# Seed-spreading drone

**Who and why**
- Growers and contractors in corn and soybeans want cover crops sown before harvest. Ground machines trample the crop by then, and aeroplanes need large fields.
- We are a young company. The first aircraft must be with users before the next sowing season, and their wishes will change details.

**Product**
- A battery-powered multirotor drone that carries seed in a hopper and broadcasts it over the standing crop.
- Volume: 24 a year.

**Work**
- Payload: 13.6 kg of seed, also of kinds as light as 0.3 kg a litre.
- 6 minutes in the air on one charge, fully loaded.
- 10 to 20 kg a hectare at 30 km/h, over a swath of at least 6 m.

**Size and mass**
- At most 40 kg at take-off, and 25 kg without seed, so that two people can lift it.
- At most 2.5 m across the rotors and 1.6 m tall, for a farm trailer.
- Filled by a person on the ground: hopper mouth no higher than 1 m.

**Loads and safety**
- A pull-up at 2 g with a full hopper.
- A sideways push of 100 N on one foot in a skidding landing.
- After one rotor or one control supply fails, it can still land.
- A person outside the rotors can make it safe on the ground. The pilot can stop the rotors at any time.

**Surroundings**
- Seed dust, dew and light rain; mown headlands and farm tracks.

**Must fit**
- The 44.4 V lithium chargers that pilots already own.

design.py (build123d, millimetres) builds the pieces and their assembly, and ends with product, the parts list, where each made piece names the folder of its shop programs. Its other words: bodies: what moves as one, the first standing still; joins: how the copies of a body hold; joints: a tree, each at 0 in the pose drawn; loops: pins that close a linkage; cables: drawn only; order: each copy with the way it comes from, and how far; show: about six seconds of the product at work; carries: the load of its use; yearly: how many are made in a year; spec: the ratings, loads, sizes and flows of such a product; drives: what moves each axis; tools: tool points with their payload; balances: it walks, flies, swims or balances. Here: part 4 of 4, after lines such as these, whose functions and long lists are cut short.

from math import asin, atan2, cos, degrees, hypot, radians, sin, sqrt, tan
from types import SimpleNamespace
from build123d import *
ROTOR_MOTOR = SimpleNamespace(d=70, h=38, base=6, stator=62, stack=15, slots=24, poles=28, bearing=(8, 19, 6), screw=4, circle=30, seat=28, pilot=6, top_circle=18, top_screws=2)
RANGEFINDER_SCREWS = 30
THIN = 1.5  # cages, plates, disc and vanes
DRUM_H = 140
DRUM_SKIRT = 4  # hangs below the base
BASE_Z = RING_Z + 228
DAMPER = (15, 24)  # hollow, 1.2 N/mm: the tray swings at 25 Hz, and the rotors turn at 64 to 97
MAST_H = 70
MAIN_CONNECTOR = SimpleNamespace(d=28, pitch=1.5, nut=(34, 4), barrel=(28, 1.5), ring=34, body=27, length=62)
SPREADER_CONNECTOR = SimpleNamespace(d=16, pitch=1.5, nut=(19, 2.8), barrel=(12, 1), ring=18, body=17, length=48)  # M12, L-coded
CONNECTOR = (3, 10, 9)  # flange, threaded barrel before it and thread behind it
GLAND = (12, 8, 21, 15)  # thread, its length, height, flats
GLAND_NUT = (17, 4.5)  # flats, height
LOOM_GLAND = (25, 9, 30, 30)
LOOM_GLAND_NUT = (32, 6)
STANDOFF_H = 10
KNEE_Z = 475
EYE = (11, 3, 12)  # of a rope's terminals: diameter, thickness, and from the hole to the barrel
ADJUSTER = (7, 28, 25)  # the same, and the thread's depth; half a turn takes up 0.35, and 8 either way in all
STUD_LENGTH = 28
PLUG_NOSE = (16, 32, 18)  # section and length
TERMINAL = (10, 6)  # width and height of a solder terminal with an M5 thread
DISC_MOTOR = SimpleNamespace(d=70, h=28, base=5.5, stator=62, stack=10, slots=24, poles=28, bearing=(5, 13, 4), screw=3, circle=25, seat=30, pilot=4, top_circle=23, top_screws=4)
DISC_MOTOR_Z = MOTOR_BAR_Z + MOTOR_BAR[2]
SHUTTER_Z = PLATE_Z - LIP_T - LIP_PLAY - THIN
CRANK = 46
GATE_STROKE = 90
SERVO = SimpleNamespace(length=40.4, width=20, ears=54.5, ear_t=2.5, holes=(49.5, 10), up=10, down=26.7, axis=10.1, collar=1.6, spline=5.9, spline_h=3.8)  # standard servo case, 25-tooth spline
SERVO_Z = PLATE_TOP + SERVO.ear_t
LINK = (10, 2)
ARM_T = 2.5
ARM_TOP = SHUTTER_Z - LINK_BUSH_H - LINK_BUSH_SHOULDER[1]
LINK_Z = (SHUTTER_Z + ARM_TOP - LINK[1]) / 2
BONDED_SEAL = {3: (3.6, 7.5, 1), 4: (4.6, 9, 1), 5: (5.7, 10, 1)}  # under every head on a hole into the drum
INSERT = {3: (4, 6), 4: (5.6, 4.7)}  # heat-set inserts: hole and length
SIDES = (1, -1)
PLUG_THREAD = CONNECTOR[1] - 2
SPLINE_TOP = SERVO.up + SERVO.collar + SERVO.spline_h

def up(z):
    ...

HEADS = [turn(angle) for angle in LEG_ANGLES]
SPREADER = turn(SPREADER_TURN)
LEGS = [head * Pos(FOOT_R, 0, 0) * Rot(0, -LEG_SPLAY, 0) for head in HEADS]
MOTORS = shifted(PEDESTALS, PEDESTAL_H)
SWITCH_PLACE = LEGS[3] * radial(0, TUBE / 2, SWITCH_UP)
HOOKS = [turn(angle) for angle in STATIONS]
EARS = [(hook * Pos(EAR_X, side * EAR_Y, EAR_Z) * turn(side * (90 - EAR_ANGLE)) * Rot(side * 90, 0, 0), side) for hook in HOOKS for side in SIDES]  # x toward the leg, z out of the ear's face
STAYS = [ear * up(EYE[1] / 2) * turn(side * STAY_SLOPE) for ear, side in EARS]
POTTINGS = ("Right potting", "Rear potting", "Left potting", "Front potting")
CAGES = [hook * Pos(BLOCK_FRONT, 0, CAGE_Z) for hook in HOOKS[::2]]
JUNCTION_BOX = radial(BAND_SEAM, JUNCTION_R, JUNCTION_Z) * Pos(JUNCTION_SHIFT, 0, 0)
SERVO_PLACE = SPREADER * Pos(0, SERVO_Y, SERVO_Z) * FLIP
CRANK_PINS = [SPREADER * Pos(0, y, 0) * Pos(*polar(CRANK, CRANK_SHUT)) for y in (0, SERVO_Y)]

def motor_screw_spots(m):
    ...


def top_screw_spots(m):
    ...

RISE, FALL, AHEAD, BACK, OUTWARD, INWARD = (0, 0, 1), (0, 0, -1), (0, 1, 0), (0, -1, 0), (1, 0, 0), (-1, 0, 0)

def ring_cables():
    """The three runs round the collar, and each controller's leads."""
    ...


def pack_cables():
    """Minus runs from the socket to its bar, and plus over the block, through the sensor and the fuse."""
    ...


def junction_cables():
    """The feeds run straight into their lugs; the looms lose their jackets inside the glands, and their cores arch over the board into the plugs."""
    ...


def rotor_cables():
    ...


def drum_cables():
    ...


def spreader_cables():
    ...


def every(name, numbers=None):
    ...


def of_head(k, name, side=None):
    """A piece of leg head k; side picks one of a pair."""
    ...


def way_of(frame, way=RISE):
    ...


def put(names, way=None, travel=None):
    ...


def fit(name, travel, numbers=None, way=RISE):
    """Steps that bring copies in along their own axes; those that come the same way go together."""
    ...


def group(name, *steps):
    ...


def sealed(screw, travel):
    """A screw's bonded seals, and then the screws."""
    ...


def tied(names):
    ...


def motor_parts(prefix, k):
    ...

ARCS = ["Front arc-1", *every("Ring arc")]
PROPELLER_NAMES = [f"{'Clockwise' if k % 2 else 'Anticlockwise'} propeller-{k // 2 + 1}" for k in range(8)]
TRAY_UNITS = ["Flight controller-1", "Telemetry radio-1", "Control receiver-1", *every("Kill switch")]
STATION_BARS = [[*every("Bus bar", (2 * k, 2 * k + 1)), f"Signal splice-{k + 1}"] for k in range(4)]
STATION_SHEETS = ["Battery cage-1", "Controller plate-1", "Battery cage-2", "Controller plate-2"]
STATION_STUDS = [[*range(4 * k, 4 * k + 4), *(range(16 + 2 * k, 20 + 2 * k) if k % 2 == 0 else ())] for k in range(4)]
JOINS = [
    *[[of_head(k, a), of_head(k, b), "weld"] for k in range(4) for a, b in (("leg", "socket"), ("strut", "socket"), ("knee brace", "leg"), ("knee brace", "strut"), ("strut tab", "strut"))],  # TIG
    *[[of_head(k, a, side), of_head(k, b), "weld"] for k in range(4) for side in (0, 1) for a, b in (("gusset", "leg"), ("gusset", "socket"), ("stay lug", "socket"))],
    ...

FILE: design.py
def leg_head(k):
    way = lambda *direction: way_of(HEADS[k], direction)
    return group(
        f"leg {k + 1}",
        put(of_head(k, "socket")),
        put(of_head(k, "leg"), FALL, 40),
        put(of_head(k, "strut"), way(-1, 0, 1), 80),
        [put(of_head(k, "stay lug", side), way(-1, 0, 0), 40) for side in (0, 1)],
        put(of_head(k, "knee brace"), way(-1, 0, -1), 120),
        [put(of_head(k, "gusset", side), way(0, SIDES[side], -1), 120) for side in (0, 1)],
        put(of_head(k, "strut tab"), RISE, 50),
        fit("Foot", 40, [k], FALL))


def station(k):
    """The bars come with the harness soldered to them, and are potted in their block on the bench, with the lid pressed down flush with the sleeves."""
    out = way_of(HOOKS[k], OUTWARD)
    bolts = escs = (2 * k, 2 * k + 1)
    cases = [step for name in ("Pack socket", "Current sensor") for step in fit(name, 60, [k // 2])] if k % 2 == 0 else []
    return [
        group(f"station {k + 1}", put(STATION_SHEETS[k]), fit("Stud", 16, STATION_STUDS[k], FALL), fit("Speed controller", 30, escs), cases, fit("Stud nut", 50, STATION_STUDS[k])),
        group(
            f"block {k + 1}", put(f"Station block-{k + 1}"), put(STATION_BARS[k], out, 30), fit("Station sleeve", 20, bolts, FALL),
            {"put": [f"{POTTINGS[k]}-1"], "in_place": "poured"}, put(f"Station lid-{k + 1}", out, 30)),
        put(f"@block {k + 1}", out, 60), put(f"@station {k + 1}", out, 60),
        *fit("Station bolt", 100, bolts), *fit("Station spacer", 20, bolts), *fit("Station washer", 20, bolts), *fit("Station nut", 20, bolts),
    ]


def rigged_stay(k):
    return group(f"stay {k + 1}", put(f"Stay-{k + 1}"), fit("Stay eye", 40, [k], INWARD), fit("Stay stud", 40, [k], FALL), fit("Adjuster nut", 30, [k], FALL), fit("Stay adjuster", 30, [k], INWARD))


FRAME_STEPS = [
    *[leg_head(k) for k in range(4)],
    *[group(f"arc {k + 1}", put(ARCS[k]), fit("Socket sleeve", 40, (2 * k, (2 * k + 3) % 8))) for k in range(4)],
    group("half ring", put("@leg 3"), put("@arc 3", way_of(HEADS[2], AHEAD), 150), put("@arc 2", way_of(HEADS[2], BACK), 150)),
    put("@leg 1"),
    put("@arc 1", way_of(HEADS[0], AHEAD), 150),
    put("@arc 4", way_of(HEADS[0], BACK), 150),
    *[put(name, way_of(HEADS[2], OUTWARD), 250) for name in ("@leg 2", "@leg 4", "@half ring")],
    *fit("Socket bolt", 60), *fit("Socket nut", 20),
]
DRUM_STEPS = [
    group("tray", put("Tray-1"), fit("Mast", 20), fit("Mast screw", 20), fit("Satellite receiver", 30), put(TRAY_UNITS, RISE, 120)),
    group(
        "drum", put("Drum base-1"), fit("Drum seal", 20), fit("Drum gland", 20), fit("Breather", 20), fit("Gland nut", 15, range(3)),
        fit("Bulkhead socket", 30, way=FALL), fit("Bulkhead nut", 25),
        fit("Standoff", 20, range(4)), sealed("Base screw", 20), fit("Avionics board", 30), fit("Board screw", 20, range(4)),
        fit("Damper", 40), sealed("Damper screw", 20), put("@tray", RISE, 40), fit("Tray screw", 120)),
    put("@drum", RISE, 80),
    *sealed("Drum bolt", 140), *fit("Drum washer", 50), *fit("Drum nut", 50),
    *fit("Socket sleeve", 40, [8]), *fit("Rangefinder plate", 30), *fit("Rangefinder bolt", 50), *fit("Rangefinder nut", 20), *fit("Rangefinder", 50, way=FALL), *fit("Rangefinder screw", 20),
    group("switch", put("Switch box-1"), fit("Arming switch", 40, way=FALL), fit("Switch nut", 20)), put("@switch", way_of(SWITCH_PLACE), 30), tied(every("Switch tie")),
]
MOTOR_STEPS = [
    *[group(f"motor {k + 1}", put(motor_parts("Motor", k)), fit("Pedestal", 50, [k], FALL), fit("Motor sleeve", 60, range(4 * k, 4 * k + 4), FALL), fit("Motor screw", 60, range(4 * k, 4 * k + 4))) for k in range(8)],
    *[put(f"@motor {k + 1}", RISE, 60) for k in range(8)],
    *fit("Pedestal washer", 60, range(32)), *fit("Pedestal bolt", 140), *fit("Pedestal washer", 20, range(32, 64)), *fit("Pedestal nut", 20),
]
SPREADER_STEPS = [
    group("shutter", put("Shutter-1"), fit("Shutter stud", 25, way=FALL)),
    group("link", put("Servo arm-1"), fit("Link bush", 20, [1]), fit("Gate link", 20), fit("Link washer", 20, [1]), fit("Link screw", 20), fit("Link nut", 20, [1])),
    group("housing", put("Spreader housing-1"), fit("Housing insert", 15), fit("Housing grommet", 20), fit("Spreader socket", 20, way=FALL), fit("Spreader socket nut", 40)),
    group(
        "gate", put("Spreader plate-1"), fit("Neck clinch nut", 15), fit("Gate lip", 15, way=FALL), fit("Standoff", 20, range(4, 8)), fit("Standoff screw", 30),
        put("@shutter", FALL, 30), fit("Gate bush", 30, way=FALL), fit("Circlip", 15),
        put(["Servo case-1", "Servo output-1"], RISE, 40), fit("Servo washer", 40), fit("Servo screw", 50), fit("Servo nut", 20), fit("Link bush", 20, [0]), put("@link", FALL, 30), fit("Arm screw", 20), fit("Link washer", 20, [0]), fit("Link nut", 20, [0]),
        fit("Spreader board", 40), fit("Board screw", 40, range(4, 8)), fit("Disc controller", 40), put("@housing", RISE, 50), fit("Housing screw", 30)),
    group("disc", put("Disc-1"), fit("Vane", 30), fit("Vane rivet", 30)),
    group("agitator", put("Disc hub-1"), fit("Agitator shaft", 30), fit("Drive pin", 30)),
    group(
        "spreader", put("Motor bar-1"), put(motor_parts("Disc motor", 0), RISE, 30), fit("Disc motor screw", 20), put("@disc", RISE, 20), put("@agitator", RISE, 20), fit("Hub screw", 130),
        [put(f"Guard loop-{k + 1}", way_of(SPREADER, (side, 0, 0)), 40) for k, side in enumerate(SIDES)], fit("Bar bolt", 40), fit("Bar washer", 20), fit("Guard nut", 20, range(8, 12)),
        put("@gate", RISE, 80), fit("Guard bolt", 60), fit("Guard nut", 15, range(8)), fit("Stirring pin", 40), tied(every("Guard tie"))),
]
HOPPER_STEPS = [
    group("hoop", put("Hoop-1"), fit("Hook", 60)),
    group("neck", put("Sack neck-1"), fit("Neck ring", 150)),
    group("junction board", put("Junction board-1"), fit("Feed terminal", 15)),
    group(  # the feeds are crimped to their lugs, threaded out through their glands, and only then soldered to the bars
        "junction box", put("Junction box-1"), fit("Junction insert", 15), fit("Box insert", 50), put([*every("Gland nut", range(3, 7)), "Loom gland nut-1"], way_of(JUNCTION_BOX), 50),
        fit("Junction gland", 20), fit("Loom gland", 20), put("@junction board", way_of(JUNCTION_BOX), 50), fit("Box screw", 50, range(4)),
        fit("Feed lug", 50), fit("Terminal washer", 50), fit("Terminal screw", 50)),
    *SPREADER_STEPS,
    group(
        "hopper", put("Sack wall-1"), put("Seam tape-1", way_of(JUNCTION_BOX), 20), put("Sack cone-1", FALL, 30), put("@neck", FALL, 30), fit("Loom loop", 20),
        fit("Collar", 170), put("@hoop", RISE, 50), fit("Rim bolt", 30), fit("Fuse holder", 30), fit("Fuse bolt", 30), fit("Rim nut", 20),
        *[station(k) for k in range(4)], fit("Cable clip", 20),
        put("@junction box", way_of(JUNCTION_BOX), 40), fit("Junction washer", 20), fit("Junction bolt", 20), fit("Junction lid", 20), fit("Box screw", 20, range(4, 8)),
        [put([f"Pack pad-{k + 1}", f"Roof pad-{k + 1}", *every("Side pad", (2 * k, 2 * k + 1))], way_of(cage, OUTWARD), 100) for k, cage in enumerate(CAGES)],
        put("@spreader", FALL, 60), fit("Neck washer", 30), fit("Neck screw", 30), fit("Spreader plug", 20, way=FALL)),
    put("@hopper", FALL, 850),
    *[rigged_stay(k) for k in range(8)],
    *[put(f"@stay {k + 1}", way_of(frame, (0, side, 0)), 40) for k, (frame, (_, side)) in enumerate(zip(STAYS, EARS))],
    *fit("Stay bolt", 18), *fit("Stay nut", 14, range(8)), *fit("Stay nut", 10, range(8, 16)),
]
LAST_STEPS = [
    *fit("Motor plug", 40, way=FALL), *[tied(every(f"{kind} tie")) for kind in ("Plug", "Loom", "Stay", "Lead")], *fit("Loom plug", 40, way=FALL),
    group("cover ring", put("Cover ring-1"), fit("Cover insert", 15)), group("cover", put("Drum cover-1"), put("@cover ring", FALL, 30)), put("@cover", RISE, 160), *fit("Cover screw", 80),
    put(PROPELLER_NAMES, RISE, 30), *fit("Propeller plate", 20), *fit("Propeller screw", 30),
    *fit("Battery pack", 110, way=OUTWARD), tied(every("Pack strap")),
    *[{"put": [plug], "path": [[0, 0, PLUG_NOSE[2] + 2], [150 * v for v in way_of(cage, OUTWARD)]]} for plug, cage in zip(every("Pack plug"), CAGES)], *fit("Balance plug", 60, way=FALL),
]

# ---------------------------------------------------------------- product

RING_ALLOY, STRONG_ALLOY, SHEET_ALLOY = "aluminium 6063-T6", "aluminium 6061-T6", "aluminium 5052-H32"
RED, GREY, BLACK, DARK, CARBON, SACK_RED = "#d6352c paint", "#bcc0c2 paint", "#1e2534 paint", "#1c2336 paint", "#22283a plastic", "#bd173d fabric"
ROTOR_MOTOR_NAME = "brushless outrunner motor 6215, 170 KV, 44.4 V 55 A"
DISC_MOTOR_NAME = "brushless outrunner motor 6210, 120 KV, 44.4 V 15 A"
SERVO_NAME = "hobby servo standard 60 g, digital, 180 deg, 2 N m, with a JST XH plug on its lead"
PAYLOAD_KG = 13.6
PEAK_THRUST = 100  # newtons a rotor
PITCH = {3: 0.5, 4: 0.7, 5: 0.8}


def made(folder, material, finish):
    return {"folder": folder, "material": material, "finish": finish}


def standard(name, finish="stainless steel"):
    return {"bought": name, "finish": finish}


def unit(name, material, finish, grams, threads=(), **words):
    return {"bought": name, "material": material, "finish": finish, "grams": grams, **({"threads": threads} if threads else {}), **words}


def tapped(d, spots, start, end):
    return [{"male": False, "d": d, "pitch": PITCH[d], "from": [x, y, start], "to": [x, y, end]} for x, y in spots]


def hinge(name, parent, frame, **words):
    return {"name": name, "type": "hinge", "on": parent, "moves": name, "at": list(frame.position), "axis": [0, 0, 1], **words}


def flight(seconds, gate):
    return {**{f"rotor {k + 1}": (-1) ** k * 720 * seconds for k in range(8)}, "disc": 480 * max(seconds - 1.5, 0), "gate": gate}


def seal_name(d):
    bore, outside, thickness = BONDED_SEAL[d]
    return f"bonded seal M{d}, {bore} x {outside} x {thickness}, nitrile"


def threaded(male, d, pitch, start, end):
    return [{"male": male, "d": d, "pitch": pitch, "from": [0, 0, start], "to": [0, 0, end]}]


def panel_socket(name, c, grams):
    flange, barrel, thread = CONNECTOR
    return unit(name, "zinc", "nickel", grams, threaded(True, c.d, c.pitch, 0, thread) + threaded(True, *c.barrel, -flange, -flange - barrel))


def panel_nut(d, pitch, height, material, finish, grams):
    return unit(f"panel nut M{d} x {pitch}", material, finish, grams, threaded(False, d, pitch, 0, height))


GLAND_THREAD = threaded(True, GLAND[0], 1.5, 0, -GLAND[1])
GLAND_UNIT = unit("nylon cable gland M12 x 1.5, for cable of 3.5 to 7 mm, IP68", "PA66", "black plastic", 4, GLAND_THREAD)
TIE_UNIT = unit("cable tie 3.6 x 200, nylon, 180 N", "PA66", "#d8d4cc plastic", 0.6, flexible=True)
LARGE_WASHER_UNIT = unit("large or penny washer ISO7093 M4, 12 x 1, stainless", "stainless steel 304", "stainless steel", 0.8)
INSERT_UNIT = unit("short heat-set insert M4 x 4.7, 6.3 over its knurl, for a hole of 5.6", "brass", "brass", 0.6, tapped(4, [(0, 0)], 0, -INSERT[4][1]))
ADJUSTER_THREAD = [{"male": False, "d": 4, "pitch": PITCH[4], "from": [EYE[2] + ADJUSTER[1], 0, 0], "to": [EYE[2] + ADJUSTER[1] - ADJUSTER[2], 0, 0]}]

product = {
    "name": "Seed-spreading octocopter",
    "yearly": 24,
    "balances": True,  # it flies; without power it stands on its four legs
    "pieces": {
        "Front arc": made("ring_arc", RING_ALLOY, RED),
        "Ring arc": made("ring_arc", RING_ALLOY, GREY),
        "Front socket": made("socket", STRONG_ALLOY, RED),
        "Rear socket": made("socket", STRONG_ALLOY, GREY),
        "Front leg": made("leg", STRONG_ALLOY, RED),
        "Rear leg": made("leg", STRONG_ALLOY, GREY),
        "Front strut": made("strut", STRONG_ALLOY, RED),
        "Rear strut": made("strut", STRONG_ALLOY, GREY),
        "Front knee brace": made("knee_brace", STRONG_ALLOY, RED),
        "Rear knee brace": made("knee_brace", STRONG_ALLOY, GREY),
        "Front gusset": made("gusset", SHEET_ALLOY, RED),
        "Rear gusset": made("gusset", SHEET_ALLOY, GREY),
        "Front stay lug": made("stay_lug", SHEET_ALLOY, RED),
        "Rear stay lug": made("stay_lug", SHEET_ALLOY, GREY),
        "Front strut tab": made("strut_tab", SHEET_ALLOY, RED),
        "Rear strut tab": made("strut_tab", SHEET_ALLOY, GREY),
        "Foot": unit("ribbed rubber foot for 1 inch square tube, with a slanted head", "rubber EPDM", "white rubber", 7),
        "Socket sleeve": made("socket_sleeve", STRONG_ALLOY, "aluminium"),
        "Socket bolt": standard("ISO7380 M5x40"),
        "Socket nut": standard("ISO7040 M5"),
        "Pedestal": made("pedestal", "PA12", "#e4ded2 plastic"),
        "Pedestal washer": LARGE_WASHER_UNIT,
        "Pedestal bolt": standard("ISO7380 M4x40"),
        "Pedestal nut": standard("ISO10511 M4"),
        "Motor base": unit(ROTOR_MOTOR_NAME, "aluminium 7075", DARK, 52, tapped(4, motor_screw_spots(ROTOR_MOTOR), 0, ROTOR_MOTOR.base)),
        "Motor stator": unit(ROTOR_MOTOR_NAME, "copper on silicon steel", "copper", 170),
        "Motor bearing": unit(ROTOR_MOTOR_NAME, "bearing steel", "steel", 7),
        "Motor bell": unit(ROTOR_MOTOR_NAME, "aluminium and steel", DARK, 124, tapped(3, top_screw_spots(ROTOR_MOTOR), ROTOR_MOTOR.h, ROTOR_MOTOR.h - 7)),
        "Motor sleeve": made("motor_sleeve", STRONG_ALLOY, "aluminium"),
        "Motor screw": standard("ISO4762 M4x12"),
        "Anticlockwise propeller": unit("carbon propeller 23 x 7.8 inch, CCW", "carbon fibre and epoxy", CARBON, 50),
        "Clockwise propeller": unit("carbon propeller 23 x 7.8 inch, CW", "carbon fibre and epoxy", CARBON, 50),
        "Propeller plate": made("propeller_plate", SHEET_ALLOY, "black anodised"),
        "Propeller screw": standard("ISO4762 M3x16", "blackened steel"),
        "Motor plug": unit("three-pole bullet connector pair, 60 A, for 12 AWG", "PA66", "#d9a520 plastic", 12),
        "Plug tie": TIE_UNIT,
        "Loom tie": TIE_UNIT,
        "Lead tie": TIE_UNIT,
        "Switch box": made("switch_box", "PA12", "#bcc0c2 plastic"),
        "Switch tie": TIE_UNIT,
        "Rangefinder plate": made("rangefinder_plate", SHEET_ALLOY, RED),
        "Rangefinder": unit("laser rangefinder 40 m, 5 V 0.7 W, IP67", "PC", "white plastic", 22, tapped(3, [(0, side * RANGEFINDER_SCREWS / 2) for side in SIDES], 0, -6)),
        "Rangefinder screw": standard("ISO7380 M3x6"),
        "Rangefinder bolt": standard("ISO7380 M5x35"),
        "Rangefinder nut": standard("ISO7040 M5"),
        "Drum base": made("drum_base", "phenolic laminate", "#565c54 plastic"),
        "Drum seal": made("drum_seal", "foam", "dark grey"),
        "Drum washer": standard("ISO7089 M5"),
        "Drum bolt seal ring": unit(seal_name(5), "stainless steel 304", "stainless steel", 0.3),
        "Drum bolt seal lip": unit(seal_name(5), "rubber NBR", "black rubber", 0.02),
        "Drum bolt": standard("ISO7380 M5x16"),
        "Drum nut": standard("ISO7040 M5"),
        "Drum cover": made("drum_cover", "ASA", "#ececf0 plastic"),
        "Cover ring": made("cover_ring", "ASA", "#ececf0 plastic"),
        "Cover insert": INSERT_UNIT,
        "Cover screw": standard("ISO7380 M4x8"),
        "Damper": unit("hollow silicone vibration damper 15 x 24, 1.2 N/mm, two M4 inserts", "silicone on steel inserts", "blue plastic", 4, tapped(4, [(0, 0)], 0, 5.6) + tapped(4, [(0, 0)], DAMPER[1], DAMPER[1] - 5.6)),
        "Damper screw seal ring": unit(seal_name(4), "stainless steel 304", "stainless steel", 0.28),
        "Damper screw seal lip": unit(seal_name(4), "rubber NBR", "black rubber", 0.016),
        "Damper screw": standard("ISO7380 M4x8"),
        "Tray": made("tray", "phenolic laminate", "#565c54 plastic"),
        "Tray screw": standard("ISO7380 M4x6"),
        "Mast screw": standard("ISO7380 M4x8"),
        "Flight controller": unit("flight controller with inertial sensors and barometer, 16 pulse or logic pins, two power inputs, 5 V 2.5 W", "aluminium", "black anodised", 49),
        "Mast": unit("hexagon standoff M4 x 70, male-female, aluminium", "aluminium", "aluminium", 8, tapped(4, [(0, 0)], 0, 9) + [{"male": True, "d": 4, "pitch": 0.7, "from": [0, 0, MAST_H], "to": [0, 0, MAST_H + 6]}]),
        "Satellite receiver": unit("GNSS receiver with compass, 5 V 0.5 W", "ABS", "black plastic", 34, tapped(4, [(0, 0)], 0, 7)),
        "Telemetry radio": unit("telemetry radio 915 MHz with aerial, 5 V 0.5 W", "ABS", "black plastic", 24),
        "Control receiver": unit("radio control receiver 2.4 GHz, no pulses on loss of link, 5 V 0.4 W", "ABS", "black plastic", 9),
        "Kill switch": unit("radio-controlled switch, normally open, and open without pulses, 5 V 0.1 W", "ABS", "black plastic", 4),
        "Avionics board": made("avionics_board", "FR4", "green"),
        "Standoff": unit("hexagon standoff M3 x 10, female-female, 5.5 across flats, brass", "brass", "brass", 1.76, tapped(3, [(0, 0)], 0, STANDOFF_H)),
        "Board screw": standard("ISO7380 M3x6"),
        "Base screw seal ring": unit(seal_name(3), "stainless steel 304", "stainless steel", 0.19),
        "Base screw seal lip": unit(seal_name(3), "rubber NBR", "black rubber", 0.012),
        "Base screw": standard("ISO7380 M3x8"),
        "Standoff screw": standard("ISO7380 M3x6"),
        "Bulkhead socket": panel_socket("circular panel connector, 20 poles, 5 A, M28 x 1.5, with O-ring, IP67", MAIN_CONNECTOR, 22),
        "Bulkhead nut": panel_nut(MAIN_CONNECTOR.d, MAIN_CONNECTOR.pitch, MAIN_CONNECTOR.nut[1], "aluminium", "aluminium", 4),
        "Loom plug": unit("circular cable plug, 20 poles, 5 A, keyed, screw-coupled, clamps 13 to 16 mm cable", "PA66", "black plastic", 40, threaded(False, *MAIN_CONNECTOR.barrel, 0, -PLUG_THREAD)),
        "Arming switch": unit("locking toggle switch, on-off, 3 A, M6 x 0.75 bush with O-ring, IP67", "brass", "nickel", 4, threaded(True, 6, 0.75, 0, 9)),
        "Switch nut": panel_nut(6, 0.75, 2, "brass", "nickel", 0.5),
        "Drum gland": GLAND_UNIT,
        "Breather": unit("membrane vent plug M12 x 1.5, with O-ring, IP67", "PA66", "black plastic", 2, GLAND_THREAD),
        "Gland nut": panel_nut(GLAND[0], 1.5, GLAND_NUT[1], "PA66", "black plastic", 0.8),
        "Hoop": made("hoop", STRONG_ALLOY, "#c41e45 paint"),
        "Hook": made("hook", SHEET_ALLOY, "aluminium"),
        "Sack wall": made("sack_wall", "fabric", SACK_RED),
        "Seam tape": made("seam_tape", "fabric", SACK_RED),
        "Loom loop": unit("webbing loop 12 wide, to sew on", "webbing", SACK_RED, 0.5, flexible=True),
        "Sack cone": made("sack_cone", "fabric", SACK_RED),
        "Sack neck": made("sack_neck", "fabric", SACK_RED),
        "Collar": made("collar", SHEET_ALLOY, BLACK),
        "Rim bolt": standard("ISO7380 M4x20", BLACK),
        "Rim nut": standard("ISO10511 M4"),
        "Fuse holder": unit("fuse holder with lid and MIDI fuse 200 A 58 V", "PA66", "black plastic", 34),
        "Fuse bolt": standard("ISO7380 M4x22", BLACK),
        "Stay": unit("stainless wire rope 2 mm, 7 x 7, breaks at 2.2 kN, covered in black PVC to 3 mm", "stainless steel 316", "#17181c plastic", 11),
        "Stay eye": unit("swage eye for 2 mm wire rope, 4.3 mm hole", "stainless steel 316", "stainless steel", 4.5),
        "Stay stud": unit("swage stud M4 for 2 mm wire rope", "stainless steel 316", "stainless steel", 4.5, threaded(True, 4, PITCH[4], 0, STUD_LENGTH)),
        "Stay adjuster": unit("rigging eye with a female thread M4, 4.3 mm hole", "stainless steel 316", "stainless steel", 7, ADJUSTER_THREAD),
        "Adjuster nut": standard("ISO4035 M4"),
        "Stay tie": unit("cable tie 2.5 x 100, nylon, 80 N", "PA66", "black plastic", 0.3, flexible=True),
        "Stay bolt": standard("ISO7380 M4x14"),
        "Stay nut": standard("ISO10511 M4"),
        "Station block": made("station_block", "PA12", "black plastic"),
        "Bus bar": made("bus_bar", "copper", "tin"),
        "Signal splice": unit("solder terminal strip, 12 ways, 3 A", "PA66", "black plastic", 3),
        "Station lid": made("station_lid", "PA12", "black plastic"),
        **{name: unit("two-part polyurethane potting resin, flexible, non-slump, 130 C, UL94 V0", "resin", "black plastic", 28) for name in POTTINGS},
        "Station sleeve": made("station_sleeve", STRONG_ALLOY, "aluminium"),
        "Station bolt": standard("ISO7380 M5x25"),
        "Station spacer": standard("ISO7089 M5"),
        "Station washer": unit("large or penny washer ISO7093 M5, 15 x 1, stainless", "stainless steel 304", "stainless steel", 1.2),
        "Station nut": standard("ISO7040 M5"),
        "Controller plate": made("controller_plate", SHEET_ALLOY, BLACK),
        "Battery cage": made("battery_cage", SHEET_ALLOY, BLACK),
        "Pack pad": made("pack_pad", "foam", "black"),
        "Side pad": made("side_pad", "foam", "black"),
        "Roof pad": made("roof_pad", "foam", "black"),
        "Battery pack": unit("lithium polymer pack 12S, 44.4 V 8 Ah 30 C, with protection board and thermistor", "lithium polymer", "#c9c9d1 plastic", 2050),
        "Pack strap": unit("hook-and-loop battery strap 16 x 400", "webbing", "black", 6, flexible=True),
        "Speed controller": unit("brushless speed controller 12S 60 A, potted, with heat sink and bullet sockets", "aluminium", DARK, 82),
        "Pack socket": unit("two-pole anti-spark panel socket 250 A, polarised", "PA66", "#55565e plastic", 36),
        "Current sensor": unit("Hall current sensor module 250 A, 5 V", "PA66", "#55565e plastic", 24),
        "Pack plug": unit("two-pole anti-spark plug 250 A, polarised", "PA66", "#e07820 plastic", 30),
        "Balance plug": unit("balance lead plug, 13 poles", "PA66", "#ddd6a8 plastic", 2),
        "Stud": standard("STUD M3x10"),
        "Stud nut": standard("ISO10511 M3"),
        "Cable clip": unit("self-adhesive cable clip 8 mm, nylon", "PA66", "#aab2c0 plastic", 0.5),
        "Junction box": made("junction_box", "PA12", "black plastic"),
        "Junction insert": INSERT_UNIT,
        "Junction washer": LARGE_WASHER_UNIT,
        "Junction bolt": standard("ISO7380 M4x8"),
        "Junction board": made("junction_board", "FR4", "green"),
        "Feed terminal": unit("solder terminal for a ring lug, 10 x 10 x 6, eight pins, M5 thread, 85 A", "brass", "tin", 4.3, tapped(5, [(0, 0)], TERMINAL[1], 0)),
        "Feed lug": unit("crimp ring lug DIN 46234 5-10, 10 mm2, M5", "copper", "tin", 2.2),
        "Terminal washer": unit("conical washer DIN 6796 M5, 5.3 x 11 x 1.2, stainless", "stainless spring steel 301", "stainless steel", 0.7),
        "Terminal screw": standard("ISO7380 M5x8"),
        "Junction lid": made("junction_lid", "PA12", "black plastic"),
        "Box insert": standard("INSERT M3x6", "brass"),
        "Box screw": standard("ISO7380 M3x6"),
        "Junction gland": GLAND_UNIT,
        "Loom gland": unit("nylon cable gland M25 x 1.5, for cable of 13 to 18 mm, IP68", "PA66", "black plastic", 19, threaded(True, LOOM_GLAND[0], 1.5, 0, -LOOM_GLAND[1])),
        "Loom gland nut": panel_nut(LOOM_GLAND[0], 1.5, LOOM_GLAND_NUT[1], "PA66", "black plastic", 2.8),
        "Neck ring": made("neck_ring", "PA12", "white plastic"),
        "Neck washer": standard("ISO7089 M4"),
        "Neck screw": standard("ISO7380 M4x14"),
        "Neck clinch nut": standard("CLINCH M4"),
        "Spreader plate": made("spreader_plate", SHEET_ALLOY, "aluminium"),
        "Guard loop": made("guard_loop", STRONG_ALLOY, "#17181c paint"),

        "Guard bolt": standard("ISO7380 M4x20"),
        "Bar bolt": standard("ISO7380 M4x22"),
        "Bar washer": standard("ISO7089 M4"),
        "Guard tie": unit("cable tie 2.5 x 100, nylon, 80 N", "PA66", "black plastic", 0.3, flexible=True),
        "Guard nut": standard("ISO10511 M4"),
        "Motor bar": made("motor_bar", SHEET_ALLOY, "#17181c paint"),
        "Disc motor base": unit(DISC_MOTOR_NAME, "aluminium 7075", DARK, 40, tapped(3, motor_screw_spots(DISC_MOTOR), 0, DISC_MOTOR.base)),
        "Disc motor stator": unit(DISC_MOTOR_NAME, "copper on silicon steel", "copper", 113),
        "Disc motor bearing": unit(DISC_MOTOR_NAME, "bearing steel", "steel", 2.5),
        "Disc motor bell": unit(DISC_MOTOR_NAME, "aluminium and steel", DARK, 95, tapped(3, top_screw_spots(DISC_MOTOR), DISC_MOTOR.h, DISC_MOTOR.h - 7)),
        "Disc motor screw": standard("ISO7380 M3x8"),
        "Disc": made("disc", SHEET_ALLOY, "aluminium"),
        "Vane": made("vane", SHEET_ALLOY, "aluminium"),
        "Vane rivet": standard("RIVET 3x3", "aluminium"),
        "Disc hub": made("disc_hub", STRONG_ALLOY, "aluminium"),
        "Hub screw": standard("ISO4762 M3x10"),
        "Agitator shaft": made("agitator_shaft", "stainless steel 304", "stainless steel"),
        "Drive pin": unit("slotted spring pin ISO 8752 3 x 14, heavy duty, stainless", "stainless spring steel 301", "stainless steel", 0.5, flexible=True),
        "Stirring pin": unit("slotted spring pin ISO 8752 3 x 30, heavy duty, stainless", "stainless spring steel 301", "stainless steel", 1, flexible=True),
        "Gate bush": made("gate_bush", "acetal (POM)", "white plastic"),
        "Gate lip": made("gate_lip", "rubber CR", "black rubber"),
        "Circlip": unit("shaft circlip DIN 471 14 x 1, groove 13.4 x 1.1, stainless", "stainless spring steel 301", "stainless steel", 0.65),
        "Shutter": made("shutter", "stainless steel 304", "stainless steel"),
        "Shutter stud": standard("STUD M3x12"),
        "Link bush": made("link_bush", "brass C360", "brass"),
        "Link washer": standard("ISO7089 M3"),
        "Link nut": standard("ISO10511 M3"),
        "Link screw": standard("ISO7380 M3x14"),
        "Gate link": made("gate_link", "stainless steel 304", "stainless steel"),
        "Servo case": unit(SERVO_NAME, "PA6, glass-filled", "black plastic", 59),
        "Servo output": unit(SERVO_NAME, "brass", "brass", 1.2, tapped(3, [(0, 0)], SPLINE_TOP, SPLINE_TOP - 5.5)),
        "Servo arm": unit("aluminium servo arm, 25-tooth spline, 46 mm", "aluminium", "aluminium", 4, tapped(3, [(CRANK, 0)], SERVO_Z - ARM_TOP, SERVO_Z - ARM_TOP + ARM_T)),
        "Arm screw": standard("ISO7380 M3x6"),
        "Servo washer": standard("ISO7089 M3"),
        "Servo screw": standard("ISO7380 M3x10"),
        "Servo nut": standard("ISO10511 M3"),
        "Spreader board": made("spreader_board", "FR4", "green"),
        "Disc controller": unit("brushless speed controller 12S 20 A, potted, speed-governed", "aluminium", DARK, 26),
        "Spreader housing": made("spreader_housing", "PA12", "#1e2026 plastic"),
        "Spreader socket": panel_socket("panel connector M12, L-coded, 5 poles, 16 A, M16 x 1.5, with O-ring, IP67", SPREADER_CONNECTOR, 12),
        "Spreader socket nut": panel_nut(SPREADER_CONNECTOR.d, SPREADER_CONNECTOR.pitch, SPREADER_CONNECTOR.nut[1], "brass", "nickel", 2.5),
        "Spreader plug": unit("cable plug M12, L-coded, 5 poles, 16 A, screw-coupled", "PA66", "black plastic", 16, threaded(False, *SPREADER_CONNECTOR.barrel, 0, -PLUG_THREAD)),
        "Housing grommet": unit("rubber grommet for an 8 mm hole, 8 x 5, 1.5 mm panel", "rubber", "black rubber", 0.5, flexible=True),
        "Housing insert": standard("INSERT M3x6", "brass"),
        "Housing screw": standard("ISO7380 M3x8"),
    },
    "bodies": {
        "frame": [],
        **{f"rotor {k + 1}": [f"Motor bell-{k + 1}", PROPELLER_NAMES[k], f"Propeller plate-{k + 1}", *every("Propeller screw", (2 * k, 2 * k + 1))] for k in range(8)},
        "disc": [copy for name in ("Disc motor bell", "Disc", "Vane", "Vane rivet", "Disc hub", "Hub screw", "Agitator shaft", "Drive pin", "Stirring pin") for copy in every(name)],
        "gate": ["Servo output-1", "Servo arm-1", "Arm screw-1", "Link bush-2", "Link washer-2", "Link screw-1", "Link nut-2"],
        "link": ["Gate link-1"],
        "shutter": ["Shutter-1", "Shutter stud-1", "Link bush-1", "Link washer-1", "Link nut-1"],
    },
    "joins": JOINS,
    "joints": [
        *[hinge(f"rotor {k + 1}", "frame", motor * up(ROTOR_MOTOR.h / 2)) for k, motor in enumerate(MOTORS)],
        hinge("disc", "frame", SPREADER * up(DISC_MOTOR_Z + DISC_MOTOR.h / 2)),
        hinge("gate", "frame", SERVO_PLACE * up(SERVO.up + 1), range=[0, GATE_STROKE]),
        hinge("link", "gate", CRANK_PINS[1] * up(LINK_Z + LINK[1] / 2)),
        hinge("shutter", "frame", up(SHUTTER_Z + THIN / 2)),
    ],
    "loops": [{"between": ["link", "shutter"], "at": list((CRANK_PINS[0] * up(LINK_Z + LINK[1] / 2)).position), "axis": [0, 0, 1]}],
    "drives": [
        *[{"joint": f"rotor {k + 1}", "by": [f"Motor base-{k + 1}", f"Motor bell-{k + 1}"], "rated": 1.6, "peak": 3, "speed": 5800 * 6, "brake": False} for k in range(8)],  # 0.056 N m an ampere
        {"joint": "disc", "by": ["Disc motor base-1", "Disc motor bell-1"], "rated": 0.6, "peak": 1.1, "speed": 1300 * 6, "brake": False},  # 0.08 N m an ampere; the open gate passes 12 kg of rye a minute, which asks 0.5
        {"joint": "gate", "by": ["Servo case-1", "Servo output-1"], "rated": 0.5, "peak": 1.5, "speed": 280, "brake": False},  # on 5 V
    ],
    "tools": [{"on": "Sack cone-1", "at": [0, 0, KNEE_Z - 20], "payload_kg": PAYLOAD_KG}],
    "carries": [{"on": ["Sack cone-1"], "newtons": round(9.81 * PAYLOAD_KG)}],
    # 44.4 V rail: two 12S 8 Ah packs in parallel, 120 A in loaded hover, 400 A for seconds. Each has one polarised 250 A plug. From its socket plus runs
    #   through a Hall sensor and a 200 A fuse, and minus straight, to a side station's bus bars, all in 6 AWG. Plus and minus ring mains (6 AWG) join the
    #   four stations, whose bars are potted. Pulling the plugs isolates all. Nothing runs on mains, and the frame carries no current.
    # Rotor motors 1 to 8, 54 A at most: one 60 A controller each, on 12 AWG leads from its station; three 12 AWG cores up the stay, and from the plug to the motor.
    # Junction board: 8 AWG from the rear station, which the packs' fuses protect, by ring lugs on two M5 terminals to four blade fuses: drum A 3 A, drum B 3 A,
    #   gate 3 A and disc 10 A.
    # 5 V, twice 2.5 A in the drum: two converters on the avionics board, one on each of the drum's fuses, feed the flight controller's main (J4) and reserve (J7)
    #   inputs; either keeps it flying, and the buffers with it. The flight controller feeds the satellite receiver, both radios and the rangefinder.
    # Pulses: flight controller, J3, buffers, J2, main loom, junction board, signal ring, controllers; every plug on the way locks. The gate's pulse passes
    #   the buffers by, so that it can shut. Two banks, each with its own buffer, latch and filter, serve rotors 1, 2, 5, 6 and 3, 4, 7, 8: either lifts 400 N of 353.
    # Stop: on the ground the arming switch on the leg (J5) cuts rotors and disc at once. In the air the flight controller's FLYING line (J3) holds both latches,
    #   though it can't set them: an open switch or lead then stops nothing until touchdown. The flight controller reads the switch and both banks on J3.
    #   Both latches start locked when power comes; only the switch, off for a second and then turned on, sets them.
    # Kill: two radio switches (J6), on two channels of the control receiver, cut rotors and disc at any time, but only once both have been closed for 0.4 s.
    #   A lost link, a dead receiver or a loose plug leaves them open, and the flight controller returns home.
    # Pack currents: the Hall sensors, fed with 5 V through a resettable fuse of their own; signal ring, main loom, J2, J4. Pack voltage: a divider on the avionics board.
    # 5 V, 2.5 A in the spreader: from the gate's fuse, the spreader board's converter and J2 to the gate servo.
    # Disc, 14 A in the windings and 5 A from the packs at most: its own fuse, the 16 A plug, J3 (pulses on J4), its 20 A controller, and a lead down the guard.
    # No brakes, encoders or fans: the controllers sense the windings, and the servo has its own potentiometer.
    "cables": ring_cables() + pack_cables() + junction_cables() + rotor_cables() + drum_cables() + spreader_cables(),
    "order": FRAME_STEPS + DRUM_STEPS + MOTOR_STEPS + HOPPER_STEPS + LAST_STEPS,
    "show": [
        {"move": flight(1.5, 0), "seconds": 1.5, "steady": True},
        {"move": flight(2.25, GATE_STROKE), "seconds": 0.75, "steady": True},
        {"move": flight(5.25, GATE_STROKE), "seconds": 3, "steady": True},
        {"move": flight(6, 0), "seconds": 0.75, "steady": True},
    ],
    "spec": {
        "grams": 22000,  # an estimate, with 1.6 kg of cables: 36 kg flying mass less 13.6 kg of seed is the most it may weigh
        "size": [None, None, BASE_Z - DRUM_SKIRT + DRUM_H],
        "volts": 44.4,
        "watts": 5400,
        "run_hours": 0.1,
        "loads": [
            {"on": "Motor base-1", "newtons": PEAK_THRUST, "way": list(RISE)},
            {"on": "Front leg-1", "newtons": 100, "way": way_of(HEADS[0], OUTWARD), "at": list(LEGS[0].position)},  # a skidding foot
            {"on": "Sack cone-1", "newtons": round(2 * 9.81 * PAYLOAD_KG)},  # a pull-up at 2 g
        ],
        "work": [{"drive": "gate", "by": "motor", "out": "shutter", "travel": GATE_STROKE, "newtons": 300, "rated": 1500}],
    },
}
